Sushi makers and supermarket kitchens sell nigiri in single film-wrapped pieces. Shaping the rice and wrapping by hand takes several people. They need one floor-standing machine that forms the rice, brings each ball past one operator who lays on the topping, and wraps the finished piece in film.

It stands in a chilled, often wet kitchen with a single-phase socket and no compressed air. It is rolled out for cleaning and must pass the kitchen door. Kitchen staff wash it daily.

We expect to build 150 a year. The maker is a general food-machinery builder with sheet-metal, machining and assembly shops. Outside suppliers offer castings, mouldings, formed plastics, printed parts, forgings, extrusions, springs, coatings and electronics.

| Need | Target or limit |
|---|---|
| Output | up to 2,000 pieces an hour |
| Rice ball | 18 to 25 g |
| Wrapped piece | 68 x 35 x 30 mm |
| Film, as supplied | polypropylene, 135 x 0.03 mm; roll 176 mm across, core bore 76.2 mm (3 inch) |
| Rice in one filling | 10 litres |
| Supply | 100 to 240 V, 170 W in use |
| Width along the wall | 950 mm at most |
| Door to pass | 850 mm clear |
| Height, for filling by hand | 1,450 mm at most |
| Height at which toppings are laid | 650 to 850 mm |
| Mass | 160 kg at most |
| Life before overhaul | 10 million pieces |
| Washing | everything that touches food comes off without tools |
| Guarding | safety distances to ISO 13857; emergency stop in the operator's reach |
| Works cost | 14,000 euros at most |

# The design

At 2,000 pieces an hour each piece gets 1.8 s. In that time a ball must be portioned, pressed, carried one place, topped, lifted into film, folded and sealed. No single force is large. The difficulty is timing, sticky rice and thin film.

**Getting the balls past the operator**

Rice falls best, so the hopper, forming rollers and carriers stand above one another. I want 14 places at 76 mm pitch, so that the operator has a straight run in front and the forming head works behind. A round table with the same 14 places would be about 441 mm across. A chain loop on two eight-tooth wheels 228 mm apart is only 2 x (91.7 + 54) = 291 mm deep. The column stands behind either one, so the table would make the machine about 890 mm deep, too much for the door. The loop wins. Its length checks: 2 x 228 + 8 x 76 = 14 x 76. The carriers' tops lie at 771 mm.

The chain must stand still while balls drop, are pressed and are lifted. An eight-slot Geneva wheel locks it in dwell and moves it in 135 degrees of crank, 0.68 s at full speed. I estimate 2.5 kg of moving loop: 6 N of friction and 2 N to start it, at a radius of 99 mm, is 0.8 N m. A torque limiter lets go at 3 N m, so a trapped finger meets about 3 / 0.099 = 30 N.

**One shaft for the timed strokes**

Lifter, press, pusher and knife must never move out of turn. Air cylinders are out, as there is no air. Four electric actuators would need four drives instead of one, and one fault could run the lifter into the pusher. One camshaft keeps their order mechanically. Its motor gives 8.6 N m at 50 rpm; gears of 32 and 48 teeth make that 33.3 rpm, which is 2,000 pieces an hour, and 12.9 N m before losses. Springs and weights put an estimated 7 N m on the shaft. The motor's holding brake gives 0.2 x 50 x 1.5 = 15 N m.

The lifter rises 180 mm. A cam lifting it directly would be over 200 mm in radius, and its shaft is only 174 mm above the floor plate. So a lever multiplies a smaller cam's lift, and a crosshead on a profile rail keeps side load off the rod. The press and pusher strokes are driven by springs, so a jam meets a spring and not the motor.

The mechanisms hang from or stand on one 8 mm aluminium bed plate. The cam drive and the control box are below it, the food above. The five rods pass through bushed guides with wipers.

**Rice without kneading**

A screw feed would knead the grains. Two paddles and three pairs of ribbed acetal rollers draw the rice down instead, through gaps of 28, 22 and 20 mm. Gear ratios set the packing: gap times tip speed falls by 1.4 to 1, then 1.06 to 1. Two crank-driven shutters part the strand over a pocket. Feed, rollers and shutters have one gearmotor each, because the portion must be adjustable apart from the cycle. Each gives 1.6 x 48 / 17 = 4.5 N m before losses; what sticky rice asks has to be measured. A stirrer turns over the paddles to keep rice from bridging.

**Closing the film**

A flow wrapper forms a tube round the piece. Round 35 x 30 mm that takes 130 of the 135 mm of film, and leaves 2.5 mm a side for a seam. I cut sheets instead: 1.75 turns of a 30 mm feed roller give 165 mm. The lifter pushes the piece up through the sheet, which lies at 45 degrees to it. Two folders tuck the ends, a pronged tucker lays the rear flap under, and the pusher slides the pack over a heated land of 10 x 60 mm. The guide blocks stand 72 mm apart for a 68 mm pack, and a floating top guide accepts packs 23 to 32 mm high.

With 170 W for everything, I allow the heater 60 W. The coated aluminium block holds about 40 J/K, so warming by 130 K takes 40 x 130 / 60 = 87 s. A thermal fuse sits in the same block.

A hanging dancer keeps 3.4 N in the film. At the feed roller that is 3.4 x 0.015 = 0.05 N m, against 0.5 N m from the stepper through its 2:1 belt. The unwinder works against a felt brake of 0.2 N m; on an empty core that is 4.4 N, or 0.11 N m at its 24 mm radius, against 1.6.

**Making 150 a year**

Cost decides the processes. An injection tool at, say, 30,000 euros would add 200 euros to each machine in the first year. Hopper, funnel, lid, head housing and wrapper cover are therefore vacuum-formed, which asks for draft and even walls. Frame, panels and brackets are 304 stainless, sawn or laser-cut, then bent or welded. Hangers and column plates are milled 6061. Acetal serves for carriers, links, forming rollers and, apart from their steel pinions, the head gears, as food is too near for oil. Cams are milled from 42CrMo4. Motors, gearbox, bearings, rails, limiter and switches are bought.

Ten million cycles rule the springs, so I make them long and lightly stressed. The pusher's spring, at about 50 N, sees 8 x 50 x 14.2 / (pi x 1.8^3) = 310 MPa before the correction for curvature. Bending in its end loops is twice that, 620 MPa, and governs; its fatigue has still to be worked out.

**Leads, assembly and washing**

The 24 V supply, drivers and controller sit in a vented box on the cabinet floor. The mains and the frame's earth lead pass through the box's side and the other leads leave through glands in a fixed plate, so the lid lifts off without disturbing them. One loom climbs inside the column, another rises under the film feed, and smaller ones serve the stop button, the film stand and the press guard. A safety relay cuts motors and heater when the stop button or any of eight guard switches opens.

The drive is built under the bed plate on the bench and lowered onto the welded frame. Then come pans, track, chain and carriers, the wrapper on its table, the forming column, the film stand and the covers. For washing, the roller plates come off with wing nuts. With the front guard, apron, keepers and the tunnel guard's foot screw off, the carriers come out; then deck, island, chain, star wheels and track plate lift off their seats and slide out forward.

**Against the brief**

- Output: to be tested. The gearing gives 2,000 an hour; film handling at that speed is unproven, and so is topping at the two places that the tunnel leaves.
- Ball weight: to be tested with rice.
- Piece and film sizes: met, with a window of 72 x 38 mm for the piece, 154 mm between the film walls and a 76 mm hub for the core.
- Rice: not shown. Filled to the rim, it is an estimated 10.2 litres with trough and rollers, too near the 10 asked; the filling must be measured. The funnel's rear corners are flatter than its walls, and rice may hang there; if it does, they need a larger radius.
- Supply: met, 100 to 240 V. The 170 W is to be tested; the supply itself can give 450 W.
- Width: met, about 842 mm over the vent hoods and screw heads, and 874 mm with a castor turned out to the left, of 950 mm.
- Door: met, 742 mm deep with the castors trailing along the wall, 805 mm with the rear ones turned out, of 850 mm.
- Height: met, 1,290 mm of 1,450 mm.
- Topping height: met, 771 mm, between 650 and 850 mm.
- Mass: rated at 143 kg, from my tally with a full film roll. That is under 160; it is to be weighed. The castors carry 100 kg each.
- Life: to be tested.
- Wet, chilled kitchen: not shown. The rear panel's slots have no hoods and the mains inlet is not sealed; both must be shielded, then tried with spray.
- Washing: missed in part. The lifter's pad, the anvil and the two fingers that centre the topping need tools to remove, and are wiped in place. They must get fastenings that open by hand. These have still to be worked out, as pad and anvil pass through the carriers' slots and leave no room for a knob. In an open hole the rice sensor would touch food too, so it looks through a closed wall, 1 mm thick, in the rear roller plate. That has to be tried with rice on the first machine, before any is sold.
- Guarding: the emergency stop is in reach, and its head is red; the start switch is white, so that red means stop alone. ISO 13857 missed, at the lifter and at the packs' exit. The balls leave the press through an arch 77 mm wide, with about 100 mm of reach to the sprung mould. Over an empty pocket the arch is 25 mm high, and for such a slot ISO 13857 asks 850 mm of reach, or 200 mm if it is no more than 65 mm wide. So a tunnel leads the balls on to a mouth 64.5 mm wide. From there it is 102 mm to the arch, 3 mm through it and 98 mm to the mould, 203 mm in all. The tunnel takes two of the operator's four places. The chain's front run swings 7.6 mm forward in each step, which leaves a ball about 3 mm on either side of the mouth; that is to be tested with rice. The topped pieces go in under a second arch, about 110 mm wide, 36 mm high over an empty pocket and about 125 mm from the motor-driven lifter. There is no room for the 850 mm asked there too, so a light curtain must stop the camshaft when a hand enters while the chain stands; its distance from the lifter has to suit the stopping time, which is still to be measured. The packs leave by a mouth 112 mm wide and 54 mm high, and even from the chute's end it is only about 450 mm to the pusher, not 850 mm. A second light curtain, which lets packs pass, must stop the camshaft there.
- Cost: not costed; that must be done before release. Formed plastics, sheet metal and the single camshaft serve it.

Two more points stay open. The knife runs 0.55 mm from the rear film wall, so a few machines would need fitting by hand; the blade's ear must be made narrower. If the heater's switch sticks, the block may reach about 200 C before the fuse opens. Phenolic laminate stands only 180 C, so the cradle is milled from glass-filled PEEK, which stands 250 C but costs more. How far the block overshoots has to be measured.

The model below still shows the arch to the lifter and the packs' exit without their light curtains, the rear slots and inlet unshielded, the blade's ear too wide, and the pad, anvil and fingers that need tools. All of these must be changed before its release.

design.py (build123d, millimetres) builds the pieces and their assembly, and ends with product, the parts list, where each made piece names the folder of its shop programs. Its other words: bodies: what moves as one, the first standing still; joins: how the copies of a body hold; joints: a tree, each at 0 in the pose drawn; stops: copies that meet at the end of a range; loops: pins that close a linkage; couples: gears, screws, belts and cables; followers: pushed along until they touch; springs: their two ends; cables: drawn only; order: each copy with the way it comes from, and how far; show: about six seconds of the product at work; pushed: stays until it is moved on; bends: pressed aside as the other moves; yearly: how many are made in a year; spec: the ratings, loads, sizes and flows of such a product; drives: what moves each axis; tools: tool points with their payload; unit: two parts of one bought reducer or screw; tolerances: datums, sizes and fits that matter, by piece. Part 1 of 7:

FILE: design.py
"""Nigiri forming and film-wrapping machine.

The origin is on the floor under the cabinet's front left corner. Plates keep the coordinates of their unit, so that
plates which share a hole pattern share its name. The wrapper's own axes are u, along the chute, and v, across it.
"""
import functools
import math

from build123d import *

# Cabinet
WIDTH, DEPTH = 630, 480
FLOOR_Z, FLOOR_T = 200, 4
BED_Z, BED_T = 650, 8
SKIN = 1.5
TUBE, POST_WALL, RAIL_WALL, BAR_T = 30, 4, 2, 10
FRAME_X, FRAME_Y = (SKIN, WIDTH - SKIN), (3.5, DEPTH - SKIN)
POST_X, POST_Y = [(a + TUBE / 2, b - TUBE / 2) for a, b in (FRAME_X, FRAME_Y)]
UNDER_BED, ON_FLOOR = BED_Z - BED_T, FLOOR_Z + FLOOR_T
PANEL_SCREW_Z = (303, 498)
SIDE_SCREWS = [(POST_Y[0], PANEL_SCREW_Z[0]), *[(POST_Y[1], z) for z in PANEL_SCREW_Z]]
RIB_SCREWS, SIDE_EARTH = [(y, PANEL_SCREW_Z[0]) for y in (41, 433)], (348, PANEL_SCREW_Z[1])
RIB_Y, VENT_Y, VENT_Z, VENT_WIDTH, VENT_STANDS = (RIB_SCREWS[0][0] + RIB_SCREWS[1][0]) / 2, 359, (540, 602), 64, 8
REAR_SCREWS = [(x, z) for x in POST_X for z in PANEL_SCREW_Z]
BED_SCREWS = [(x, y) for x in POST_X for y in (90, 241, 392)]
KICK_SCREWS = [(22, 13), (WIDTH - 22, 13)]
PLINTH_FRONT_SCREWS = [(x, 19) for x in (100, 280, 460)]
PLINTH_SIDE_SCREWS = [(36, y) for y in (110, 240)]
INLET_AT, PANEL_EARTH, FRAME_EARTH = (100, 270), (55, 300), (125, 300)
LEGS = [(x, y) for y in (24, DEPTH - 22) for x in (50, WIDTH - 50)]
LEG_D, LEG_LENGTH, LEG_THREAD = 20, 110, 66
CASTOR_H, CASTOR_TRAIL, WHEEL_D, WHEEL_W = 130, 42, 100, 32
CASTOR_TURN, AXLE_Z = (-100, -100, -120, -120), WHEEL_D / 2 - CASTOR_H
TRAY_X, TRAY_FRONT, TRAY_Z, TRAY_T = (20, 612), -255, 732, 1.2
TRAY_LIP, TRAY_SKIRT, TRAY_KNEE = 20, 60, -178
TRAY_SCREWS, BRACKET_T = [(78, 712), (552, 712)], 3
TRAY_BLOCK = (TRAY_SCREWS[0][0], 46)
CLINCH = {4: 5.4, 5: 6.4}  # holes of self-clinching nuts
PLINTH_X, PLINTH_Y, PLINTH_T = (18, 535), 6, 2
STOP_POST, STOP_POST_SIZE, STOP_POST_Z, STOP_TOP = (552, 46), (30, 80), (656, 892), 897
STOP_BUTTON, STOP_SPACER, STOP_CLIP = (552, 23), (552, 70), (18, 844)
STOP_FOOT_SCREWS = [(582, 38), (582, 74)]

# Carrier loop
PITCH, TEETH, LINKS = 76, 8, 14
STEP = 360 / TEETH
PIN_R = PITCH / 2 / math.sin(math.pi / TEETH)
LINK_R = PITCH / 2 / math.tan(math.pi / TEETH)
POCKET_R = 106
POCKET_X = POCKET_R - LINK_R
LOOP_Y = 175
IDLER, DRIVER = (155, LOOP_Y), (155 + 3 * PITCH, LOOP_Y)
LOOP_MID = (IDLER[0] + DRIVER[0]) / 2
TRACK_Z, TRACK_T, LINK_T, CARRIER_T, DECK_T = 738, 10, 10, 13, 18
LINK_Z = TRACK_Z + TRACK_T
CARRIER_Z, DECK_Z = LINK_Z + LINK_T, LINK_Z + DECK_T
BALL = (56, 26)
LINK_WINDOW, KEY_R = (48, 42), 10  # one corner is rounder, so that a carrier goes in one way only
KNUCKLE_BORES, PIN_TOP = (10, 8), 7.6  # lower and upper
DECK_POSTS = [(42, 42), (500, 42), (42, 305), (500, 292)]
TRACK_POSTS = [(x, y) for x in (195, 345) for y in (42, 305)]
PAN_Y, PAN_LENGTHS, PAN_WIDTH, PAN_H = (LOOP_Y - 75, LOOP_Y + 75), (442, 217), 76, 20
ISLAND_POSTS = [(LOOP_MID, LOOP_Y + way * 26) for way in (-1, 1)]
ISLAND_Z, ISLAND_R, PILOT_TOP = 750, 57, 754  # pilots and pins end low, so that everything above the bed lifts off them by hand for washing
KEEPERS, KEEPER_D, KEEPER_H = [(DRIVER[0] + 30, LOOP_Y + 30), DECK_POSTS[3]], 54, 10  # on the island and on the deck, either side of the lifter
GUARD_PINS = [(x, 211) for x in (180, 250)]
HOUSING_H, HOUSING_PCD, HOUSING_PILOT, FLANGE_PCD = 72, 58, 25, 33
FLANGE_DOWEL, STAR_DOWELS = (-FLANGE_PCD / 2, 0), [(way * FLANGE_PCD / 2, 0) for way in (-1, 1)]
SEAT_608, SEAT_6001, SEAT_6003 = 21.98, 27.98, 34.98  # N7 bores for the outer rings
SLIP_6003 = 35.02  # H7 bore for an outer ring that stands still
SHAFT_608 = 8.005  # k5 seat for the inner ring
WHEEL_BOSS, LIFT_PAD_Z, PAD_PCD = TRACK_Z - BED_Z - HOUSING_H, TRACK_Z - 11, 9
LOW_GUARD_X, LOW_GUARD_FRONT, LOW_GUARD_Z, LOW_GUARD_ARCH, LOW_GUARD_SCREW = (0, 151), 121, (789, 814), (26, 103), (166, 141)
BALL_TUNNEL_X, BALL_TUNNEL_Y, BALL_MOUTH = (0, 132, 202), (10, 155), (30.5, 95)  # left, slit and right; front, and end of the lap on the low guard


def polar(r, angle, about=(0, 0)):
    return about[0] + r * math.cos(math.radians(angle)), about[1] + r * math.sin(math.radians(angle))


def ring(pcd, count, start=0, about=(0, 0)):
    return [polar(pcd / 2, start + k * 360 / count, about) for k in range(count)]


def square(side, about=(0, 0)):
    return [(about[0] + a * side / 2, about[1] + b * side / 2) for a in (-1, 1) for b in (-1, 1)]


LIFTER, PRESS = polar(POCKET_R, STEP, DRIVER), polar(POCKET_R, 3 * STEP, IDLER)
WRAPPER = Pos(*LIFTER) * Rot(0, 0, -STEP)


def from_wrapper(u, v):
    return polar(v, STEP, polar(u, -STEP, LIFTER))


def to_wrapper(x, y):
    dx, dy = x - LIFTER[0], y - LIFTER[1]
    return (dx - dy) / math.sqrt(2), (dx + dy) / math.sqrt(2)


# Main drive
CAMSHAFT, CAMSHAFT_X, CAMSHAFT_D = (125, 378), (34, 597), 19.96
LEVER_SHAFT, LEVER_SHAFT_X = (55, 480), (42, 598)
HANGER_X, HANGER_T, HANGER_Y, HANGER_SCREW_Y = (100, 236, 586), 12, (36, 200), (75, 170)
MODULE, BACKLASH = 2, 0.16
MAIN_TEETH, MAIN_GEAR_X = (32, 48), 84
MAIN_MOTOR = (CAMSHAFT[0], CAMSHAFT[1] - MODULE * sum(MAIN_TEETH) / 2)
MAIN_MOTOR_BOLTS, GEARBOX_BOLTS = square(73.5, MAIN_MOTOR), square(60, CAMSHAFT)
UNIT_BOLTS = [(CAMSHAFT[0] + d, CAMSHAFT[1]) for d in (-45, 45)]
UNIT_DOWELS = [(way * 33, way * 12) for way in (-1, 1)]  # a round pin and a diamond pin
UNIT_PIN_TURN = -math.degrees(math.atan2(*UNIT_DOWELS[1]))  # the diamond pin gives along the line between the two
GENEVA_SPAN, GENEVA_WAY, GENEVA_LEAD = 100, 210, 5
GENEVA = polar(GENEVA_SPAN, GENEVA_WAY, DRIVER)
GENEVA_R, CRANK_R = GENEVA_SPAN * math.cos(math.pi / TEETH), GENEVA_SPAN * math.sin(math.pi / TEETH)
CRANK_TURN = GENEVA_WAY - 90 - STEP / 2 + GENEVA_LEAD
LOCK_R, SHELF_Z, SHELF_T, GENEVA_CLAMPS, KNIFE_CAM_CLAMPS = 26, 500, 12, ring(80, 4), ring(110, 4)
CRANK_Z = SHELF_Z + HOUSING_H + 14
GENEVA_Z = CRANK_Z + 11
SHELF_SCREWS, SHELF_DOWELS = [[(CAMSHAFT[0] + way * d, SHELF_Z - SHELF_T / 2) for way in (-1, 1)] for d in (28, 14)]
SHELF_FACE, SHELF_DOWEL_ZONE = HANGER_X[1] + HANGER_T - GENEVA[0], 0.02
HANGER_DOWELS = [(HANGER_X[1] + HANGER_T / 2, y) for y in (55, 190)]  # a round pin and a diamond pin
DIAMOND_SHANK, DIAMOND_HEAD = (5.02, 7), (4.9, 8)  # diameter and length; the shank is r6 in H7, so that it can't turn
DIAMOND_FLATS, DIAMOND_FLANK, DIAMOND_SUNK = 3.6, 30, 1  # across the flats, their slope, and how far the shank ends below its hanger's face
GENEVA_HUB, LIMITER_D, LIMITER_H, LIMITER_PILOT, LIMITER_PCD = 8, 55, 37, 34, 45
LIMITER_Z, LIMITER_SENSOR = GENEVA_Z - GENEVA_HUB - LIMITER_H, polar(29, GENEVA_WAY, DRIVER)
ROLLER_R, ROD_D, LEVER_T, LEVER_OFF = 8, 15.96, 8, 17
ROD_FLATS, OVERRUN = (6, 4), 1.5  # under a roller and under its nut; what a rod can go past its stroke
RODS = {"lifter": LIFTER, "press": (PRESS[0], 357), "pusher": (509, 357), "knife": (552, CAMSHAFT[0])}
GUIDED = {**RODS, "anvil": PRESS}
STROKE = {"lifter": 180, "press": 25, "pusher": 30, "knife": 15, "anvil": 29}
START = {"lifter": -90, "press": 12.5, "pusher": -15}  # height of each rod's foot roller over the lever shaft
KNIFE_FOOT = CAMSHAFT[1] + 85  # pressure angle 12 degrees
LEVER_ROLLER = {"lifter": (80, -18), "press": (80, -45), "pusher": (80, -45)}  # pressure angles of 30 degrees at most while a cam lifts
TIMING = {  # camshaft angle, and the part of its stroke by which the rod has risen
    "lifter": [(0, 0), (140, 0), (235, 1), (262, 1), (350, 0), (360, 0)],
    "press": [(0, 0), (155, 0), (215, -1), (255, -1), (315, 0), (360, 0)],
    "pusher": [(0, 0), (15, 0), (105, 1), (232, 1), (262, 0.77), (278, 0.77), (350, 0), (360, 0)],
    "knife": [(0, 0), (125, 0), (195, 1), (200, 1), (270, 0), (360, 0)]}
FOOT_Z = {**{name: LEVER_SHAFT[1] + rise for name, rise in START.items()}, "knife": KNIFE_FOOT}
CAM_T, CAM_HUB = 10, 15
CAM_X = {name: x - (19 if name == "knife" else LEVER_OFF + 11.5) for name, (x, _) in RODS.items()}
GUIDE_Z, GUIDE_H, GUIDE_PCD, GUIDE_DOG, WIPER_H = UNDER_BED - 8, 86, 44, 46, 4
ROD_SPRING = (29, 2.2, 90, 150)  # outside, wire, fitted and free length
SPRUNG_RODS, SPRING_SEAT = ("press", "knife"), GUIDE_Z - ROD_SPRING[2]
SEAT_PIN_Z = SPRING_SEAT - 5
CAMSHAFT_KEYS = [*[x - 2.5 for x in CAM_X.values()], MAIN_GEAR_X, GENEVA[0]]
HOME_R = 38  # the zero mark on the main wheel
CARRIAGE_L, CARRIAGE_H = 34.7, 13  # miniature rail 12
CROSSHEAD_X, CROSSHEAD_T, CROSSHEAD_Z, CROSSHEAD_ARM = LIFTER[0] - ROD_FLATS[0], 12, (345, 400), 18
FOOT_Y = {**{name: y for name, (_, y) in RODS.items()}, "lifter": 330}  # the lifter's foot roller is on its crosshead
RETURN_Z, TENON = FOOT_Z["lifter"] - 34, (10, 5)
LIFT_RAIL_X, LIFT_RAIL_Y, LIFT_RAIL_Z = CROSSHEAD_X + CROSSHEAD_T + CARRIAGE_H, 300, (345, 580)
LIFT_CARRIAGE_Z = sum(CROSSHEAD_Z) / 2
LIFT_RAIL_SCREWS = [(LIFT_RAIL_Y, LIFT_RAIL_Z[0] + 5 + 75 * k) for k in range(4)]
LIFT_CARRIAGE_SCREWS = [(LIFT_RAIL_Y + y, LIFT_CARRIAGE_Z + z) for y in (-10, 10) for z in (-7.5, 7.5)]
LIFT_STOPS = [(LIFT_RAIL_Y + 10, LIFT_CARRIAGE_Z + up + way * (CARRIAGE_L / 2 + OVERRUN + 2.5)) for up, way in ((0, -1), (STROKE["lifter"], 1))]
LIFTER_SENSOR, LIFTER_HANGER_SCREWS = (280, CROSSHEAD_Z[0] + 5), [(LIFT_RAIL_X + HANGER_T / 2, y) for y in (284, 320)]
LIFTER_EAR, LIFTER_POST, LIFTER_SPRING = (0, 80), (228, 556), (26, 2.8, 111, 101)  # the spring's lengths are its body's, without the hooks
ROCKER_X, ROCKER_TIPS, TIP_D, COLLAR_T = PRESS[0] + 9, ((50, 0), (-58, 18)), 14, 11  # the tip under the press rod's yoke, and the one that lifts the anvil
ROCKER_TURN = math.degrees(math.asin(STROKE["press"] / 2 / ROCKER_TIPS[0][0]))
PRESS_YOKE_Z, PRESS_YOKE_T, YOKE_POST = SPRING_SEAT - 15, 12, (PRESS[0], 416)
ROCKER_PIVOT, ROCKER_HANGER_X = (308, PRESS_YOKE_Z - TIP_D / 2 - STROKE["press"] / 2), ROCKER_X + LEVER_T + 1.5
ROCKER_HANGER_SCREWS = [(ROCKER_HANGER_X + HANGER_T / 2, ROCKER_PIVOT[0] + d) for d in (-12, 12)]
ANVIL_TIP_Z = ROCKER_PIVOT[1] + Vector(*ROCKER_TIPS[1]).rotate(Axis.Z, ROCKER_TURN).Y
ANVIL_FOOT = round(ANVIL_TIP_Z) - 10

# Forming head: x from its middle, and height
HEAD_X = IDLER[0] + PITCH
RICE_Y = LOOP_Y + POCKET_R
RICE_WIDTH = 58
RICE_FRONT, RICE_REAR = RICE_Y - RICE_WIDTH / 2, RICE_Y + RICE_WIDTH / 2
COLUMN_FRONT, COLUMN_REAR = (332, 347), (423, 433)
COLUMN_X, COLUMN_BACK = (-117, 100), 471
HEAD_HALF, HEAD_Z, HEAD_FRONT, HEAD_SEAM, HEAD_CORNER = 160, (1000, 1168), 162, 277, 45
HEAD_TOP_T, HEAD_STEP, COLUMN_TOP = 10, (381, 6), 1100
TIERS = {"feed": (48, 1062), "upper": (48, 956), "middle": (31, 899), "lower": (22, 853), "shutter": (48, 792)}
SHAFTS = {f"{tier} {hand}": (way * x, z) for tier, (x, z) in TIERS.items() for hand, way in (("left", -1), ("right", 1))}
RICE_SHAFTS, ROLLER_SHAFTS = list(SHAFTS.values())[:8], list(SHAFTS.values())[2:8]
RIBS = {"upper": (1, 66), "middle": (1, 38), "lower": (1, 22)}  # module and count of each roller's shallow ribs
GEAR_TEETH = {"feed": 48, "upper": 48, "middle": 31, "lower": 18, "shutter": 48}  # the rice is packed 1.4 to 1 by the second pair, and 1.06 to 1 by the third
PINION_TEETH, IDLER_TEETH, GEAR_T, GEAR_HUB, FLAG_R = 17, 15, 8, 9, 30
GEAR_Y = {"feed": 444, "upper": 444, "middle": 453, "lower": 444, "shutter": 453}


def meeting(a, b, count, way):
    """Centre of a pinion that meshes with the wheels on shafts a and b."""
    (p, ra), (q, rb) = [(SHAFTS[n], (GEAR_TEETH[n.split()[0]] + count) * MODULE / 2) for n in (a, b)]
    span = math.dist(p, q)
    return polar(ra, math.degrees(math.atan2(q[1] - p[1], q[0] - p[0]) + way * math.acos((ra ** 2 + span ** 2 - rb ** 2) / (2 * ra * span))), p)


PINION_SPAN = TIERS["feed"][0] + PINION_TEETH * MODULE / 2
HEAD_MOTORS = {"feed": polar(PINION_SPAN, 180, SHAFTS["feed left"]), "upper": meeting("upper left", "middle left", PINION_TEETH, -1), "shutter": polar(PINION_SPAN, -90, SHAFTS["shutter left"])}
IDLER_GEARS = {name: meeting(f"middle {hand}", f"lower {hand}", IDLER_TEETH, way) for name, hand, way in (("idler gear", "right", 1), ("left idler gear", "left", -1))}
MOTOR_BOLTS, MOTOR_SLOT = 49.5, 13
TIE_POSTS = [(80, 690), (-135, 1015), (135, 1015)]
PLATE_STUDS, FRAME_STUDS = [(-66, 890), (66, 890)], [(-85, 810), (85, 810)]
TROUGH_STUDS = [(way * x, z) for way in (-1, 1) for x, z in ((92, 1014), (101, 1080))]
STUDS = [*PLATE_STUDS, *TROUGH_STUDS, *FRAME_STUDS]
PLATE_Z, PLATE_HALF, NECK_HALF, LOBE_R = (832.5, 998), 68, 73, 43
TROUGH_Z, TROUGH_HALF, PADDLE_R = (1000, 1092), 110, 43
RICE_SENSOR, CHEEK_PINS = (0, 1002), [(-55, 850), (55, 850)]
PLATE_SWITCH, TROUGH_SWITCH, DOOR_SWITCH = HEAD_SWITCHES = [(60, 911), (72, 1010), (140, 1036)]
SWITCH_LENGTH, SWITCH_SEAT, STEM_D, MAGNET_BORE = 25, 12, 12, 6.1
STEM_TIP = RICE_FRONT + 1 + SWITCH_LENGTH - SWITCH_SEAT
STIRRER_SPAN, STIRRER_TEETH, STIRRER_PITCH = 92.5, 22, 5  # belt of 295
STIRRER = (0, TIERS["feed"][1] + math.sqrt(STIRRER_SPAN ** 2 - TIERS["feed"][0] ** 2))
STIRRER_WIRE, STIRRER_R, STIRRER_BEND, STIRRER_Y, STIRRER_THREAD = 10, 41, 15, (264, 314), 12
STIRRER_TIP_Y = RICE_REAR - 2  # its free end dips into the funnel's outlet
STIRRER_SHAFT_Y, STIRRER_PULLEY_Y, STIRRER_BLOCK_Y = (360, 466.5), 453.5, (390, 452)  # the belt runs behind the gears, and slips off once the head's cover is away
STIRRER_PIN_Y, STIRRER_SCREWS = GEAR_Y["middle"] + GEAR_HUB / 2, [(0, z) for z in (1032, 1092)]
SHUTTER_SENSOR = (TIERS["shutter"][0] + FLAG_R, TIERS["shutter"][1])
COLUMN_FEET = (-85, 70)
COLUMN_COVER_Z, HEAD_COVER_Z, HORN_X = (700, 960), (1020,), 152
SHUTTER_Z, SHUTTER_SIZE, THROW, YOKE_SCREWS = 820, (90, 72, 12), 10, (-7.5, 7.5)
SHUTTER_PIN, CRANK_Y = TIERS["shutter"][0] - THROW - 0.2, COLUMN_FRONT[0] - 0.5
YOKE_DROP = SHUTTER_Z + SHUTTER_SIZE[2] / 2 - TIERS["shutter"][1]
YOKE_T, SLIDER, SLIDER_R, SLIDER_FLANGE = 4, 10, 2.2, 2.1
FRAME_HALF, FRAME_FRONT, FRAME_Z = 98, 240, 800  # of the shutters
SCREEN, SCREEN_Z, SCREEN_LEAN, SCREEN_Y = (114, 76), 1107, 10, HEAD_FRONT + 13
SWITCH_X = -94
SCREEN_PLANE = Plane((0, SCREEN_Y, SCREEN_Z), x_dir=(1, 0, 0), z_dir=(0, -math.cos(math.radians(SCREEN_LEAN)), math.sin(math.radians(SCREEN_LEAN))))
CHIN = ((HEAD_FRONT, 1041), (HEAD_FRONT + 56, HEAD_Z[0]))
CHIN_PLANE = Plane((SWITCH_X, *[(a + b) / 2 for a, b in zip(*CHIN)]), x_dir=(1, 0, 0), z_dir=(0, CHIN[1][1] - CHIN[0][1], CHIN[0][0] - CHIN[1][0]))
DOOR_AXIS, DOOR_CATCH, DOOR_GAP, DOOR_OPEN = (-148, 250), (149, 262), 0.5, -90  # the housing swings open, and lets the trough out
HEAD_FLOOR_T, HORN_SCREWS = 3, [(x, sum(y) / 2) for x in (-HORN_X, HORN_X) for y in (COLUMN_FRONT, COLUMN_REAR)]
HOUSING_WALL, GRIP_Z, RIM_T, HEAD_DRAFT = 3, 1096, 8, 2.6
DOOR_REAR, DOOR_WALL = HEAD_SEAM - 2 * DOOR_GAP, Pos(-HEAD_HALF, HEAD_SEAM) * Rot(0, 0, HEAD_DRAFT) * Pos(HOUSING_WALL, 0)
SHUT_STOP = (DOOR_CATCH[0], DOOR_REAR + 4)
STILE, DOOR_POST, GLUE_GAP = (16, 34), (10, 20), 0.05
OPEN_STOP = tuple((Pos(*DOOR_AXIS) * Rot(0, 0, DOOR_OPEN) * Pos(*DOOR_AXIS).inverse() * DOOR_WALL * Pos(GLUE_GAP + STILE[0] + DOOR_POST[0] / 2, -6)).position)[:2]
DOOR_POSTS = [DOOR_AXIS, OPEN_STOP]
HOUSING_WINDOWS = [(SCREEN_PLANE, (105, 66)), (CHIN_PLANE, (19.4, 13.2))]
HOPPER_Y, HOPPER_TOP, HOPPER_WALL, LID_TOP = 305, 1287.4, 3, 1290
HOPPER_SHORT, HOPPER_SHARP = 17, 29  # by which its half depth is less than its half width, and its rear corners' radius less than the front ones'
TRIM = 0.1  # left free at a formed piece's seat
LID_NOTCHES = [(y - length / 2, y + length / 2, -22, -11, 2.1) for y, length in ((308, 54), (406, 24))]
HOPPER_FLOOR, HOPPER_SEAT, FUNNEL_Z = HEAD_Z[1] + DOOR_GAP, HEAD_Z[1] + HEAD_TOP_T, (TROUGH_Z[1] + TRIM, 1284)
FUNNEL_PLANS = {  # by height: the throat, the waist that the door swings past, the knee at the hopper's wall, and the rim
    FUNNEL_Z[0]: (-94, 94, RICE_FRONT - 8, RICE_REAR + 8, 14, 14), HEAD_Z[1]: (-118.5, 118.5, HOPPER_Y - 108, HOPPER_Y + 63, 28, 16),
    HEAD_Z[1] + 50: (-153.5, 153.5, HOPPER_Y - 136.5, HOPPER_Y + 97, 45, 17), FUNNEL_Z[1]: (-156.5, 156.5, HOPPER_Y - 139.5, HOPPER_Y + 139.5, 48, 19)}
FUNNEL_OUTLET = (-88, 88, RICE_FRONT - 2, RICE_REAR + 2, 6.5)
LID_SWITCH, SWITCH_POST_TOP = (-110, COLUMN_BACK - 11), 1258  # the lid's switch stands behind the hopper
LID_SKIRT = Plane((LID_SWITCH[0], HOPPER_Y + 165.5 - HOPPER_SHORT, -16), x_dir=(1, 0, 0), z_dir=(0, 16, 1))  # its rear face
LID_LUG_SCREWS, LID_SOCKET = [(x, -6.5) for x in (-9, 9)], (-52, -18)
PRESS_ARM_Z, PRESS_MOULD_Z, PRESS_MOULD_H, PRESS_STEM_TOP = (905, 945), 797, 34, 872
ARM_SOCKET, MOULD_SOCKET = 30, 18
MOULD_DEPTH, MOULD_DRAFT, MOULD_DOME, MOULD_CORNER, MOULD_VENTS = 12, 8, 8, 11, [(-16, 0), (16, 0)]
PRESS_COVER = (25, HEAD_X + COLUMN_X[0] - SKIN - PLINTH_T, 332, 400)
GUARD_Y, GUARD_T, GUARD_Z, GUARD_STEP, GUARD_BAR_T = 222, 3, (800, 992), 866, 16
GUARD_ROOF_Z, GUARD_RIGHT, PRESS_COVER_TOP, PRESS_LID_SCREW = 974, 330, 996.5, (34, 989.5)
GUARD_SCREWS = [(x, 776) for x in (170, 296)]
GUARD_CATCH, GUARD_SWITCH = (350, 900), (350, 860)

# Wrapper
TABLE_Z, TABLE_T = 908, 5
UNDER_TABLE = TABLE_Z - TABLE_T
PACK = (35, 68, 30)
TABLE_POSTS = [(375, 372), (550, 352)]
FILM_WIDTH, FILM_T, FILM_Z = 135, 0.1, 875
FILM_Y = (LIFTER[1] - FILM_WIDTH / 2, LIFTER[1] + FILM_WIDTH / 2)
WALL_Y, WALL_T, WALL_X = (170, 324), 8, (362, 608)  # inner faces
WALL_GAP, WALL_SCREW_X, STRIP_PIN_X = WALL_Y[1] - WALL_Y[0], (372, 595), (410, 500)
WALL_SCREWS = [(x, y) for x in WALL_SCREW_X for y in (WALL_Y[0] - WALL_T / 2, WALL_Y[1] + WALL_T / 2)]
FEED_ROLLER, NIP_ROLLER, BELT_ROLLERS = (585, 860), (585, 884.9), [(520, 862), (388, 862)]
NIP_FLAT, NIP_LIFT, NIP_BUSH, NIP_ENDS = 3, 4, 10, [(NIP_ROLLER[0], y) for _, y in WALL_SCREWS[:2]]
NIP_SPRING = (6.5, 0.6, UNDER_TABLE - NIP_ROLLER[1] - NIP_FLAT, 26)
FILM_BELT_Y, LINK_BELT_Y = (190, 310), 175
BELT_FLOOR, LINK_FLOORS = 20, (24, 16)  # of the grooves: the belts run 9 % ahead of the film, and keep it taut
STRIP_Z, STRIP_WIDTH = BELT_ROLLERS[0][1] + BELT_FLOOR / 2 + 3, 36
FILM_BED_Z, FILM_GUIDE = STRIP_Z - 13.2, (545.5, 568.5, 854.5, 874.3)
FILM_BED_SCREWS, FILM_GUIDE_SCREWS = [(x, FILM_BED_Z + 5) for x in (425, 485)], [(x, FILM_GUIDE[2] + 5) for x in (551, 563)]
BELT_PITCH, PULLEY_TEETH, BELT_SPAN = 2, (20, 40), 69.7
FILM_MOTOR = (FEED_ROLLER[0], FEED_ROLLER[1] - BELT_SPAN)
FEED_COVER, FEED_SEAM, COVER_POST = (570, 612, 100, 335), 802, (FEED_ROLLER[0], 833)
FEED_COVER_SCREWS, FEED_COVER_Z = [(598, y) for y in (116, 310)], 706
NIP_SLOT, NIP_GUARD_SCREWS = (FILM_Z, FILM_Z + 5), [(y, z) for _, y in WALL_SCREWS[:2] for z in (850, 886)]
TUNNEL, TUNNEL_SCREWS, TUNNEL_FOOT = [(335, 318), (335, 184), (378, 141), (378, 16)], [(389, 60), (389, 120), (346, 250)], (370, 204)
TUNNEL_GAP = 10
REAR_COVER, REAR_COVER_SCREWS = [(604, 337.5), (511, 430.5), (397, 430.5), (336, 369.5)], [(x, 443) for x in (420, 490)]
KNIFE_X, KNIFE_Z, KNIFE_T, KNIFE_SCREWS, KNIFE_CARRIER_T = 540, 822, 1.5, [(y, 838) for y in (200, 300)], 4
KNIFE_EDGE, BEVEL = ((FILM_WIDTH / 2 + 1, 42.5), (-FILM_WIDTH / 2 - 3, 32.5)), 20
COUNTER_X, COUNTER_Y, COUNTER_T, COUNTER_SCREW_X = (KNIFE_X, 561.5), (159, 335), 3, 551
COUNTER_SCREWS, SHOE_SCREWS = [(COUNTER_SCREW_X, y) for _, y in WALL_SCREWS[:2]], [(554.5, y) for y in (316, 332)]
SHOE_T = 12
CHUCK = to_wrapper(*polar(POCKET_R, -STEP, DRIVER))
FINGER_SPAN, FINGER_Z, FINGER_PIN, FINGER_SLANT = 42, 880, 42, 18
FINGER_EYE, FINGER_SPRING = (-6, -15), (7, 1, 2 * FINGER_SPAN - 24, 45)  # the spring's lengths are its body's, without the hooks
CHUCK_PINS = [(CHUCK[0] + way * FINGER_SPAN, FINGER_Z - FINGER_PIN) for way in (-1, 1)]
CHUCK_SCREWS = [(CHUCK[0] + d, CHUCK[1] - 14) for d in (-30, 30)]
PUSHER_U, PUSHER_STROKE, CARRIAGE_BACK = 21, 76, 63
TUCKER_REACH, TUCKER_T, TUCKER_Z, TUCKER_V = 28, 1.5, TABLE_Z + 0.8, (7, 20.5)
PUSHER_TOP, PUSHER_BLOCK, TUCKER_SCREWS = TABLE_Z + 26, 10, [(v, TABLE_Z + 8.5) for v in (-15, 15)]
RAIL_U, RAIL_SCREWS = (-140, -22), [(u, 0) for u in (-134, -109, -84)]
CARRIAGE_SCREWS = [(u - CARRIAGE_BACK, v) for u in (-7.5, 7.5) for v in (-10, 10)]
CARRIAGE_Z = TABLE_Z + 13
PUSH_ROD = to_wrapper(*RODS["pusher"])
BELL_U, BELL_Z = PUSHER_U - CARRIAGE_BACK - PUSHER_STROKE / 2, 839
BELL_REACH = PUSH_ROD[0] - BELL_U
BELL_RISE = BELL_REACH * PUSHER_STROKE / STROKE["pusher"]
BELL_TURN = -math.degrees(math.atan(STROKE["pusher"] / 2 / BELL_REACH))
BELL_V = PUSH_ROD[1] - LEVER_OFF
ARM_HALF, ARM_TAIL = 13, 30
PUSHER_EAR, PUSHER_POST, PUSHER_SPRING = (-CARRIAGE_BACK - ARM_TAIL, 56), (104, 110), (16, 1.8, 168, 149)  # the spring's lengths are its body's, without the hooks
SPRING_POST_D, HOOK_D, HOOK_Z, HOOK_GROOVE = 12, 8, 18, 2.5
BELL_SCREWS = [(BELL_U + d, BELL_V - 18.5) for d in (-9, 9)]
FOLDER_PIVOT, FOLDER_PIN, FOLDER_EAR, FOLDER_POST = (-94, 42), (-61, 30), (-66, 74), (-17, 72)
FOLDER_Z, FOLDER_T, PEG_D = TABLE_Z + 0.2, 3, 5
FOLDER_SPRING = (9, 1.1, 40, 32)  # the spring's lengths are its body's, without the hooks
SEAL_U, SEAL_LAND, SEAL_BODY, SEAL_HALF = 38, 10, 22, 30  # under the middle of the pack, where the flaps overlap
SEAL_Z, SEAL_GAP, CRADLE_FLOOR = UNDER_TABLE - 12.5, 1.5, 4
SEAL_BORES = {"Heater": (SEAL_U, SEAL_Z + 8.5, 6.5, 50), "Thermistor": (SEAL_U - 7, SEAL_Z + 5.5, 3, 20), "Thermal fuse": (SEAL_U + 7, SEAL_Z + 5.5, 4, 20)}  # u, height, bore and length
SEAL_SCREWS, HEATER_SCREW = [(SEAL_U - 7, -20), (SEAL_U + 7, 0)], (SEAL_U, 15)
SLIDE_FIT, CRADLE_SCREWS = 0.06, [(SEAL_U, way * 54) for way in (-1, 1)]
BLOCK_U, BLOCK_V, BLOCK_H = (30, 150), (36, 60), 40
BLOCK_SCREWS = [(u, way * 48) for way in (-1, 1) for u in (82, 132)]
BRIDGE_POSTS, BRIDGE_Z, TOP_GUIDE_SCREWS = [(45, -74), (45, 74)], 972, [(0, 0), (70, 0)]
TOP_GUIDE_Z = (TABLE_Z + 23, TABLE_Z + 35, 960)  # underside over the heater and over the lifter, and top
GUIDE_SPRING_U, GUIDE_SPRING, SLEEVE_SEAT = 46, (12, 0.8, 32, 45), 11
TABLE_EDGE, CHUTE_END, CHUTE_HALF, CHUTE_RIBS = 200, 472, 52, (-16, 16)
CHUTE_BAR_SCREWS, CHUTE_PINS = [(u, 0) for u in (165, 190)], [(u, 0) for u in (240, 430)]
APRON_Y, APRON_SCREWS, APRON_RAIL_SCREWS = 12, [(x, 891) for x in (419, 520)], [(x, 26) for x in (395, 470)]
APRON_SWITCH = (397, 890)
COVER_PLAN = [(337, 195), (452, 80), (548, 80), (622, 154), (622, 305), (504, 423), (402, 423), (337, 358)]
COVER_Z, COVER_WALL, COVER_LEAN = (995, 1045), 2, math.atan(4 / 87)
SEAM_TURN = 8  # the seam lets the cover lift off beside the head
COVER_SEAM, SIDE_GUARD_END = [Plane((*point, 0), z_dir=(*polar(1, SEAM_TURN + turn), 0)) for point, turn in (((440, 92), 0), ((337, 335), 90))]
COVER_SIDE = Plane((0, to_wrapper(*COVER_PLAN[0])[1], TABLE_Z), x_dir=(1, 0, 0), z_dir=(0, -math.cos(COVER_LEAN), math.sin(COVER_LEAN)))
SIDE_GUARD_SCREWS, ANGLE_SCREWS, REAR_GUARD_SCREWS = [(u, 12) for u in (-16, 86)], [(u, -107) for u in (5, 45)], [(-150, v) for v in (5, 55)]
COVER_SWITCHES, COVER_MAGNET_Z = [(480, 412), (520, 91)], TABLE_Z + 10
SPOUT_V, SPOUT_MOUTH = (-54, 78), (-44, 68, TABLE_Z - 20, TABLE_Z + 54, 10)
COVER_PEGS = [(470, 88), (614, 285), (450, 415), (627, 285)]

# Film stand: x and height
STAND_Y, STAND_T, STAND_X = 380, 6, (572, 744)
STAND_SCREWS = [(x, y) for x in (581, 607) for y in (412, 440)]
SPINDLE, ROLL_D, CORE_D, AXLE_PCD = (712, 1110), 176, 76, 27
HUB_Y = (FILM_Y[0] + 12, FILM_Y[1] + 8)
UNWINDER, GUIDE_ROLLERS, ROLLER_FRONT = (700, 932), [(716, 836), (664, 872)], 168
ROLLER_FOOT, FELT_D, FELT_T, FELT_GAP = 46, 52, 5, 4
DANCER_X, DANCER_Z, DANCER_Y, DANCER_TOP, DANCER_END, DANCER_ROD_D = 686, 567, (170, 345), 724, 524, 8.04
BEAM_SCREWS = [(DANCER_X, DANCER_TOP + z) for z in (7, 21)]
DANCER_D, YOKE_LEG, YOKE_Z = 26, 22, (-12, 17, 25)  # foot of the dancer's yoke, underside of its bar, and top
CAP_SCREWS, CAP_PLUG = ring(44, 2, 145), 10.5
HOOD_X, HOOD_Z, HOOD_Y, HOOD_SLOPE, HOOD_T = (583, 830), (1162, 1242), (182, 400), 33, 3
HOOD_SCREWS, HOOD_BRACKET_SCREWS = [(372, z) for z in (1174, 1196)], [(x, 1140) for x in (640, 680)]
LOOP_SENSOR = (338, 650)
SENSOR_BRACKET_SCREWS, LOOP_SENSOR_SCREWS = [(STAND_Y + STAND_T / 2, z) for z in (674, 692)], [(LOOP_SENSOR[0], LOOP_SENSOR[1] + d) for d in (-15, 15)]
UNWINDER_COVER_SCREWS = [(UNWINDER[0] + d, 949) for d in (-37, 37)]

# Control box
BOX_X, BOX_Y, BOX_Z, BOX_H, BOX_T = (150, 590), (196, 430), ON_FLOOR + 8, 85, 4
BOX_SCREWS = [(x, y) for x in (168, 572) for y in (256, 420)]
SUPPLY_AT, RELAY_AT, STRIP_AT, BOARD_AT = (287, 362), (315, 268), (215, 268), (400, 245)
SUPPLY_SCREWS = [(SUPPLY_AT[0] + x, SUPPLY_AT[1] + y) for x in (-75, 75) for y in (-25, 25)]
DRIVERS_AT = [(413 + 33 * k, 382) for k in range(5)]
BOARD_SIZE, BOARD_T = (160, 86), 1.6
BOARD_HOLES = [(x, y) for x in (5, BOARD_SIZE[0] - 5) for y in (5, BOARD_SIZE[1] - 5)]
MODULE_SCREWS = [*[(x, y + d) for x, y in DRIVERS_AT for d in (-40, 40)], *[(RELAY_AT[0] + d, RELAY_AT[1]) for d in (-44, 44)], *[(STRIP_AT[0] + d, STRIP_AT[1]) for d in (-34, 34)]]
BOX_TOP, BOX_SEAM = BOX_Z + BOX_H + SKIN, BOX_Y[0] + 50
GLAND_PLATE_SCREWS, LID_SCREWS = [[(x, y) for x in (BOX_X[0] + 18, BOX_X[1] - 18)] for y in (222, 395)]
BOX_WAYS, BED_WAYS = [(x, BOX_Y[0] + 23) for x in (280, 335, 390)], [(270, 385), (578, 270), (STOP_POST[0], 48), (550, 426), (46, 383)]
GLANDS = {40: (28, 46, 28), 25: (17, 30, 24), 12: (6.5, 15, 18)}  # by their thread: bore, width across flats and height
BED_GLANDS = {40: BED_WAYS[:1], 25: BED_WAYS[1::2], 12: BED_WAYS[4:]}
EARTH_STUD, MAINS_WAY = (185, 292), (325, BOX_Z + 45)
PLUGS = {"supply": (8, 28), "switched": (8, 50), "heater": (152, 58), "stepper": (152, 34), **{f"driver {k + 1}": (20 + 30 * k, 79) for k in range(5)},
         **{name: (20 + 15 * k, 7) for k, name in enumerate(("shutter", "lifter", "limiter", "screen", "start", "rice", "home", "loop", "thermistor"))}}

CUT = Mode.SUBTRACT
LOW, HIGH = (Align.CENTER, Align.CENTER, Align.MIN), (Align.CENTER, Align.CENTER, Align.MAX)
CLEAR = {3: 3.4, 4: 4.5, 5: 5.5, 6: 6.6, 8: 9}


def outline(points, r=0):
    """A polygon with rounded corners: radius r, or a point's third number."""
    with BuildSketch() as sketch:
        Polygon(*[p[:2] for p in points], align=None)
        for x, y, *own in points:
            if radius := own[0] if own else r:
                fillet(sketch.vertices().sort_by_distance((x, y, 0))[0], radius)
    return sketch.sketch


def rect(x0, x1, y0, y1, r=0):
    return outline([(x0, y0), (x1, y0), (x1, y1), (x0, y1)], r)


def slot(a, b, width):
    with BuildSketch() as sketch:
        with Locations(((a[0] + b[0]) / 2, (a[1] + b[1]) / 2)):
            SlotCenterToCenter(math.dist(a, b), width, rotation=math.degrees(math.atan2(b[1] - a[1], b[0] - a[0])))
    return sketch.sketch


def mirrored(points):
    """Points right of the y axis, and their mirror images on the way back."""
    return [*points, *[(-x, *rest) for x, *rest in reversed(points)]]


def folded(line, t, r=None):
    """Section of a bent sheet. line is one face, and the sheet lies to its left; r, or a point's third number, is the inside radius."""
    ways = [(Vector(*b[:2]) - Vector(*a[:2])).normalized() for a, b in zip(line, line[1:])]
    near, far = [], []
    for (x, y, *own), a, b in zip(line, [ways[0], *ways], [*ways, ways[-1]]):
        shift, turn, inside = (a + b) * (t / (1 + a.dot(b))), a.cross(b).Z, own[0] if own else r or t
        radii = (0, 0) if abs(turn) < 1e-9 else (inside + t, inside) if turn > 0 else (inside, inside + t)
        near.append((x, y, radii[0]))
        far.append((x - shift.Y, y + shift.X, radii[1]))
    return outline(near + far[::-1])


def turned(*corners):
    """Half section of a round piece about z: (diameter, z) or (diameter, z, chamfer) all the way round."""
    points = [Vector(c[0] / 2, c[1]) for c in corners]
    edge = []
    for k, (p, c) in enumerate(zip(points, corners)):
        edge += [p + (q - p).normalized() * c[2] for q in (points[k - 1], points[(k + 1) % len(points)])] if len(c) > 2 else [p]
    return Plane.XZ * outline([(p.X, p.Y) for p in edge])

def teeth(module, count, backlash=BACKLASH):
    """Involute spur teeth of 20 degrees, one of them on +x."""
    pitch = module * count / 2
    base, root, tip = pitch * math.cos(math.radians(20)), pitch - 1.25 * module, pitch + module
    involute = lambda r: math.degrees(math.tan(a := math.acos(min(base / r, 1))) - a)
    half = lambda r: math.degrees((math.pi * module / 2 - backlash) / (2 * pitch)) + involute(pitch) - involute(r)
    low = max(base, root)
    radii = (low, (low + tip) / 2, tip)
    with BuildSketch() as sketch:
        with BuildLine():
            for a in (k * 360 / count for k in range(count)):
                for way in (-1, 1):
                    ThreePointArc(*[polar(r, a + way * half(r)) for r in radii])
                    if root < base:
                        Line(polar(root, a + way * half(base)), polar(base, a + way * half(base)))
                ThreePointArc(polar(tip, a - half(tip)), polar(tip, a), polar(tip, a + half(tip)))
                ThreePointArc(polar(root, a + half(low)), polar(root, a + 180 / count), polar(root, a + 360 / count - half(low)))
        make_face()
    return sketch.sketch


def level(z):
    return Plane.XY.offset(z)


def facing(y, x=0):
    """A plane that faces the front, at depth y: its coordinates are x and the height."""
    return Plane((x, y, 0), x_dir=(1, 0, 0), z_dir=(0, -1, 0))


def beside(x):
    """A plane that faces right, at x: its coordinates are y and the height."""
    return Plane.YZ.offset(x)


def holes(points, d, on=Plane.XY, depth=None):
    """Holes from the plane on, against its normal (along it, if depth is negative), or right through."""
    with Locations(*[on.location * Pos(*p) for p in points]):
        if depth is None:
            Hole(d / 2)
        else:
            Cylinder(d / 2, abs(depth), align=HIGH if depth > 0 else LOW, mode=CUT)


def blind(points, d, on, depth):
    """Tapped holes of a depth as in holes(), with the core drill's run-out and point below them."""
    core = d - {3: 0.5, 4: 0.7, 5: 0.8, 6: 1, 8: 1.25, 10: 1.5, 12: 1.75}[d]
    deep = abs(depth) + 3 * (d - core)
    tool = turned((0, 0), (d, 0), (d, -abs(depth)), (core, -abs(depth)), (core, -deep), (0, -deep - 0.3 * core))
    for p in points:
        place = on.location * Pos(*p) * Rot(180 * (depth < 0), 0, 0)
        revolve(place * tool, Axis(place), mode=CUT)


def drilled(points, d, on, depth):
    """Blind holes that end in the drill's point."""
    for p in points:
        place = on.location * Pos(*p) * Rot(180 * (depth < 0), 0, 0)
        revolve(place * turned((0, 0), (d, 0), (d, -abs(depth)), (0, -abs(depth) - 0.3 * d)), Axis(place), mode=CUT)


def sunk(points, size, on, flip=False):
    """Countersunk holes for ISO 10642 screws."""
    with Locations(*[on.location * Pos(*p) * Rot(180 * flip, 0, 0) for p in points]):
        CounterSinkHole(CLEAR[size] / 2, 1.12 * size + 0.05, counter_sink_angle=90)


def keyway(bore, width, depth):
    """Keyway of a hub for a DIN 6885 key, on +x."""
    extrude(rect(0, bore / 2 + depth, -width / 2, width / 2), amount=200, both=True, mode=CUT)


def keyseat(d, z, length, width, depth):
    """Round-ended slot along a shaft, on +x."""
    extrude(beside(d / 2 - depth) * slot((0, z - (length - width) / 2), (0, z + (length - width) / 2), width), amount=d, mode=CUT)


def flat(x, z0, z1, turn=0):
    """A flat on a shaft, x from its axis."""
    extrude(Rot(0, 0, turn) * (beside(x) * rect(-20, 20, z0, z1)), amount=20, mode=CUT)


# Frame and cabinet

def make_floor_plate():
    with BuildPart() as part:
        extrude(rect(*FRAME_X, *FRAME_Y), amount=FLOOR_T)
        holes(LEGS, LEG_D + 0.5)
        holes([*KICK_SCREWS, *BOX_SCREWS, FRAME_EARTH], 4)
        holes([(x, POST_Y[1]) for x in POST_X], 8)  # drains of the rear posts
        holes(SUPPLY_SCREWS, 10)  # for the key that frees the power supply
    return part.part


def make_leg_pad():
    """Welded to the floor plate and to its post: it takes a knock on the castor."""
    with BuildPart() as part:
        extrude(rect(POST_X[0] + TUBE / 2 - LEGS[0][0], 30, -20.5, 20.5, 2), amount=BAR_T)
        holes([(0, 0)], LEG_D + 0.5)
    return part.part


def tube_section(w, h, wall):
    with BuildSketch() as section:
        RectangleRounded(w, h, 1.5 * wall)
        RectangleRounded(w - 2 * wall, h - 2 * wall, wall / 2, mode=CUT)
    return section.sketch


def make_frame_post():
    with BuildPart() as part:
        extrude(tube_section(TUBE, TUBE, POST_WALL), amount=UNDER_BED - ON_FLOOR)
        for face in (beside(TUBE / 2), facing(-TUBE / 2)):
            holes([(0, z - ON_FLOOR) for z in PANEL_SCREW_Z], 4, face, POST_WALL + 2)
    return part.part


def make_long_rail():
    with BuildPart() as part:
        extrude(tube_section(TUBE, TUBE, RAIL_WALL), amount=POST_X[1] - POST_X[0] - TUBE)
        holes([(0, 60)], 4.5, beside(TUBE / 2), 5)  # vent for welding
    return part.part


def make_short_rail():
    with BuildPart() as part:
        extrude(rect(-TUBE / 2, TUBE / 2, POST_Y[0] + TUBE / 2, POST_Y[1] - TUBE / 2), amount=BAR_T)
        holes([(0, y) for _, y in BED_SCREWS[:3]], 6)
    return part.part


def make_bed_plate():
    with BuildPart() as part:
        extrude(rect(*FRAME_X, *FRAME_Y, 2), amount=BED_T)
        sunk(BED_SCREWS, 6, level(BED_T))
        sunk([*[(x + HANGER_T / 2, y) for x in HANGER_X for y in HANGER_SCREW_Y], *LIFTER_HANGER_SCREWS, *ROCKER_HANGER_SCREWS, YOKE_POST], 6, level(BED_T))
        holes(HANGER_DOWELS, 5)
        holes(GUIDED.values(), 30.4)
        holes([p for at in GUIDED.values() for p in ring(GUIDE_PCD, 3, 180, at)], 5)
        holes([IDLER, DRIVER], HOUSING_PILOT)
        holes([p for at in (IDLER, DRIVER) for p in ring(HOUSING_PCD, 3, 0, at)], 5)
        holes([*DECK_POSTS, *TRACK_POSTS, *ISLAND_POSTS, *TABLE_POSTS, TRAY_BLOCK], CLEAR[6])
        holes([(HEAD_X + x, sum(y) / 2) for x in COLUMN_FEET for y in (COLUMN_FRONT, COLUMN_REAR)], CLEAR[6])
        holes([*PLINTH_FRONT_SCREWS, *PLINTH_SIDE_SCREWS, *FEED_COVER_SCREWS, *REAR_COVER_SCREWS], 4)
        holes([*STOP_FOOT_SCREWS, *STAND_SCREWS], 6)
        holes([BED_WAYS[2]], 20)
        for d, ways in BED_GLANDS.items():
            holes(ways, d + 0.4)
    return part.part


def make_front_panel():
    with BuildPart() as part:
        extrude(beside(0) * folded([(26, BED_Z + SKIN), (0, BED_Z + SKIN), (0, FLOOR_Z - SKIN), (22, FLOOR_Z - SKIN)], SKIN), amount=WIDTH)
        for x, _ in LEGS[:2]:
            extrude(level(FLOOR_Z - 3) * rect(x - 20, x + 20, 7, 30, 3), amount=4, mode=CUT)
        holes(KICK_SCREWS, CLEAR[4], level(FLOOR_Z + 1), 4)
        holes(PLINTH_FRONT_SCREWS, CLEAR[4], level(BED_Z - 1), -4)
    return part.part


def make_side_panel():
    with BuildPart() as part:
        with BuildSketch():
            add(rect(3.2, DEPTH - SKIN, FLOOR_Z, BED_Z, 1))
            with Locations((VENT_Y, sum(VENT_Z) / 2)), GridLocations(0, 12, 1, 3):
                SlotOverall(VENT_WIDTH - 20, 4, mode=CUT)
        extrude(amount=SKIN)
        holes([*SIDE_SCREWS, *RIB_SCREWS, SIDE_EARTH], CLEAR[4])
    return part.part


def make_panel_rib():
    """Keeps a side panel from drumming; x points out of the cabinet."""
    half, z = RIB_SCREWS[1][0] - RIB_Y, PANEL_SCREW_Z[0]
    with BuildPart() as part:
        extrude(facing(half + 6) * folded([(0, z - 7), (0, z + 11), (-14, z + 11)], 2), amount=2 * half + 12)
        holes([(way * half, z) for way in (-1, 1)], 4, beside(0), 2)
    return part.part


def make_vent_hood():
    """Welded over a side panel's slots, it sheds splashes."""
    low, top = VENT_Z
    with BuildPart() as part:
        extrude(facing(VENT_WIDTH / 2) * folded([(0, top + 12), (0, top), (VENT_STANDS, low)], SKIN), amount=VENT_WIDTH)
    return part.part


def make_rear_panel():
    x, z = INLET_AT
    with BuildPart() as part:
        with BuildSketch():
            add(rect(0, WIDTH, FLOOR_Z, BED_Z, 1))
            add(rect(x - 13.75, x + 13.75, z - 23.75, z + 23.75, 2), mode=CUT)  # IEC 60320 C14 inlet
            with Locations((WIDTH / 2 + 50, 270), (WIDTH / 2 + 50, 560)), GridLocations(90, 12, 3, 4):
                SlotOverall(70, 4, mode=CUT)
        extrude(amount=SKIN)
        holes([*REAR_SCREWS, PANEL_EARTH], CLEAR[4])
        holes([(x - 20, z), (x + 20, z)], CLEAR[3])
    return part.part


def make_leg():
    with BuildPart() as part:
        revolve(turned((0, 0), (LEG_D, 0, 1), (LEG_D, LEG_LENGTH, 1.8), (0, LEG_LENGTH)))
        blind([(0, 0)], 12, Plane.XY, -28)
    return part.part


def tray_cheek():
    """The side of the tray, below the bend."""
    return outline([(TRAY_FRONT + 4, -2.4), (TRAY_FRONT + 4, -TRAY_LIP, 2), (TRAY_KNEE, -TRAY_SKIRT, 3), (0, -TRAY_SKIRT, 2), (0, -2.4)])


def make_tray():
    left, right = TRAY_X
    with BuildPart() as part:
        extrude(beside(left + 4) * folded([(PLINTH_Y - 3, 15), (PLINTH_Y - 3, 0), (TRAY_FRONT, 0), (TRAY_FRONT, -TRAY_LIP)], TRAY_T), amount=right - left - 8)
        extrude(facing(0) * folded([(right, -2.4 - 1), (right, 0), (left, 0), (left, -2.4 - 1)], TRAY_T), amount=-TRAY_FRONT - 4)
        for x in (left, right - TRAY_T):
            extrude(beside(x) * tray_cheek(), amount=TRAY_T)
    return part.part


def tray_bracket():
    with BuildPart() as part:
        extrude(beside(0) * outline([(TRAY_FRONT + 8, -8), (TRAY_FRONT + 8, -TRAY_LIP, 2), (TRAY_KNEE, -TRAY_SKIRT + 2, 3), (-5, -TRAY_SKIRT + 2), (-5, -8)]), amount=BRACKET_T)
        extrude(facing(-8) * folded([(24, -TRAY_T), (0, -TRAY_T), (0, -10)], BRACKET_T), amount=-TRAY_FRONT - 16)
        extrude(level(-TRAY_SKIRT + 2) * folded([(26, PLINTH_Y), (0, PLINTH_Y), (0, -8)], BRACKET_T), amount=TRAY_SKIRT - 13)
        holes([(16, TRAY_SCREWS[0][1] - TRAY_Z)], CLEAR[5], facing(0), 8)
    return part.part


def make_tray_block():
    """Stands on the bed behind the plinth, and takes the pull of the tray's left screw."""
    face, (_, y), z = PLINTH_Y + PLINTH_T, TRAY_BLOCK, TRAY_SCREWS[0][1]
    with BuildPart() as part:
        extrude(outline([(y - 16, BED_Z, 0), (y + 10, BED_Z, 0), (y + 10, z + 12), (face, z + 12, 0), (face, z - 12, 0), (y - 16, z - 22)], 6.5), amount=16)
        blind([(y, 8)], 6, facing(BED_Z), 14)
        blind([(z, 8)], 5, beside(face), -10)
    return part.part


def make_left_tray_bracket():
    return tray_bracket()


def make_right_tray_bracket():
    return mirror(tray_bracket(), Plane.YZ)


def make_plinth_front():
    with BuildPart() as part:
        extrude(beside(PLINTH_X[0]) * folded([(PLINTH_Y, LINK_Z - 0.5), (PLINTH_Y, BED_Z + SKIN), (28, BED_Z + SKIN)], PLINTH_T), amount=PLINTH_X[1] - PLINTH_X[0])
        holes(PLINTH_FRONT_SCREWS, CLEAR[4], level(BED_Z), -6)
        holes(TRAY_SCREWS[:1], CLEAR[5], facing(0), 10)
    return part.part


def make_plinth_side():
    with BuildPart() as part:
        extrude(facing(285) * folded([(PLINTH_X[0], LINK_Z - 0.5), (PLINTH_X[0], BED_Z), (45, BED_Z)], PLINTH_T), amount=220)
        extrude(beside(PLINTH_X[0]) * rect(PLINTH_Y + 2.5, 330, BED_Z + 6, LINK_Z - 0.5), amount=PLINTH_T)
        holes(PLINTH_SIDE_SCREWS, CLEAR[4], level(BED_Z), -6)
    return part.part


def make_stop_post():
    with BuildPart() as part:
        extrude(tube_section(*STOP_POST_SIZE, 2), amount=STOP_POST_Z[1] - STOP_POST_Z[0])
        holes([(0, TRAY_SCREWS[1][1] - STOP_POST_Z[0])], CLINCH[5], facing(-STOP_POST_SIZE[1] / 2), 4)
        holes([(STOP_CLIP[0] - STOP_POST[1], STOP_CLIP[1] - STOP_POST_Z[0])], 4, beside(STOP_POST_SIZE[0] / 2), 4)  # the stop button's cable is tied to this screw
    return part.part


def make_stop_foot():
    with BuildPart() as part:
        extrude(rect(532, 594, 29, 90, 3), amount=STOP_POST_Z[0] - BED_Z)
        holes(STOP_FOOT_SCREWS, CLEAR[6])
        holes([BED_WAYS[2]], 25.5)
    return part.part


def make_stop_cap():
    with BuildPart() as part:
        with BuildSketch():
            RectangleRounded(*STOP_POST_SIZE, 3)
        extrude(amount=STOP_TOP - STOP_POST_Z[1])
        holes([(0, STOP_BUTTON[1] - STOP_POST[1])], 16)  # M16 x 1 of the stop button
        holes([(0, STOP_SPACER[1] - STOP_POST[1])], 5)
    return part.part


def make_box_tray():
    (left, right), top = BOX_X, BOX_Z + BOX_H
    with BuildPart() as part:
        extrude(facing(BOX_Y[1]) * folded([(left + 27, top), (left, top), (left, BOX_Z), (right, BOX_Z), (right, top), (right - 27, top)], BOX_T), amount=BOX_Y[1] - BOX_Y[0])
        floor = level(BOX_Z + BOX_T)
        holes([*BOX_SCREWS, *SUPPLY_SCREWS], CLEAR[4], floor, BOX_T)
        holes([*MODULE_SCREWS, *[(BOARD_AT[0] + x, BOARD_AT[1] + y) for x, y in BOARD_HOLES]], 3, floor, BOX_T)
        holes([EARTH_STUD], 4, floor, BOX_T)
        holes([*GLAND_PLATE_SCREWS, *LID_SCREWS], 4, level(top), BOX_T)
        holes(BOX_SCREWS, 8, level(top), BOX_T)  # for the key
        holes([MAINS_WAY], 20, beside(left), -BOX_T)
    return part.part


def make_gland_plate():
    """The box's front, which stays on with all the leads but the mains in it; the box breathes here."""
    with BuildPart() as part:
        extrude(beside(BOX_X[0]) * folded([(BOX_SEAM, BOX_TOP), (BOX_Y[0] - 3.5, BOX_TOP), (BOX_Y[0] - 3.5, BOX_Z)], SKIN), amount=BOX_X[1] - BOX_X[0])
        holes(GLAND_PLATE_SCREWS, CLEAR[4])
        holes(BOX_WAYS, 40.4)
        with BuildSketch(facing(BOX_Y[0] - 5)):
            with Locations((sum(BOX_X) / 2, BOX_Z + 35)), GridLocations(24, 0, 15, 1):
                SlotOverall(36, 4, rotation=90)
        extrude(amount=-5, mode=CUT)
    return part.part


def make_box_lid():
    """No lead passes it: with the rear panel off, two thumb screws free it; it lifts by 30 and goes out backward."""
    with BuildPart() as part:
        extrude(beside(BOX_X[0]) * folded([(BOX_Y[1] + 3.5, BOX_Z), (BOX_Y[1] + 3.5, BOX_TOP), (BOX_SEAM + 0.3, BOX_TOP)], SKIN), amount=BOX_X[1] - BOX_X[0])
        holes(LID_SCREWS, CLEAR[4])
    return part.part


def make_controller_board():
    with BuildPart() as part:
        extrude(rect(0, BOARD_SIZE[0], 0, BOARD_SIZE[1]), amount=BOARD_T)
        holes(BOARD_HOLES, 3.2)
    return part.part


# Main drive

def hanger(bottom):
    front, rear = HANGER_Y
    with BuildPart() as part:
        extrude(outline([(front, UNDER_BED, 0), (front, bottom + 90, 20), (front + 32, bottom), (rear - 14, bottom), (rear - 14, 540, 20), (rear, UNDER_BED - 30), (rear, UNDER_BED, 0)], 10), amount=HANGER_T)
        extrude(rect(85, 160, 520, 605, 15), amount=HANGER_T, mode=CUT)
        holes([LEVER_SHAFT], 16)
        holes([CAMSHAFT], 34)
        blind([(y, HANGER_T / 2) for y in HANGER_SCREW_Y], 6, facing(UNDER_BED), -14)
    return part.part


def unit_holes(way):
    """For a flange bearing on the side that way points to: two bolts, and reamed seats for the round pin and the diamond pin that locate it."""
    holes(UNIT_BOLTS, 10)
    holes([(CAMSHAFT[0] + y, CAMSHAFT[1] + way * z) for y, z in UNIT_DOWELS], 5)


def make_motor_hanger():
    with BuildPart() as part:
        add(hanger(245))
        unit_holes(1)
        holes([MAIN_MOTOR], 36)
        holes([polar(HOME_R, 90, CAMSHAFT)], 8)
        sunk(MAIN_MOTOR_BOLTS, 6, Plane.XY, flip=True)
        holes([(LEVER_SHAFT[1], HANGER_T / 2)], 5, beside(HANGER_Y[0]), -14)
    return part.part


def make_gearbox_hanger():
    with BuildPart() as part:
        add(hanger(330))
        holes([*GEARBOX_BOLTS, *SHELF_SCREWS], CLEAR[6])
        holes(SHELF_DOWELS, 5)
        drilled([(y, HANGER_T / 2) for _, y in HANGER_DOWELS], 5, facing(UNDER_BED), -9)
    return part.part


def make_end_hanger():
    with BuildPart() as part:
        add(hanger(330))
        unit_holes(-1)
    return part.part
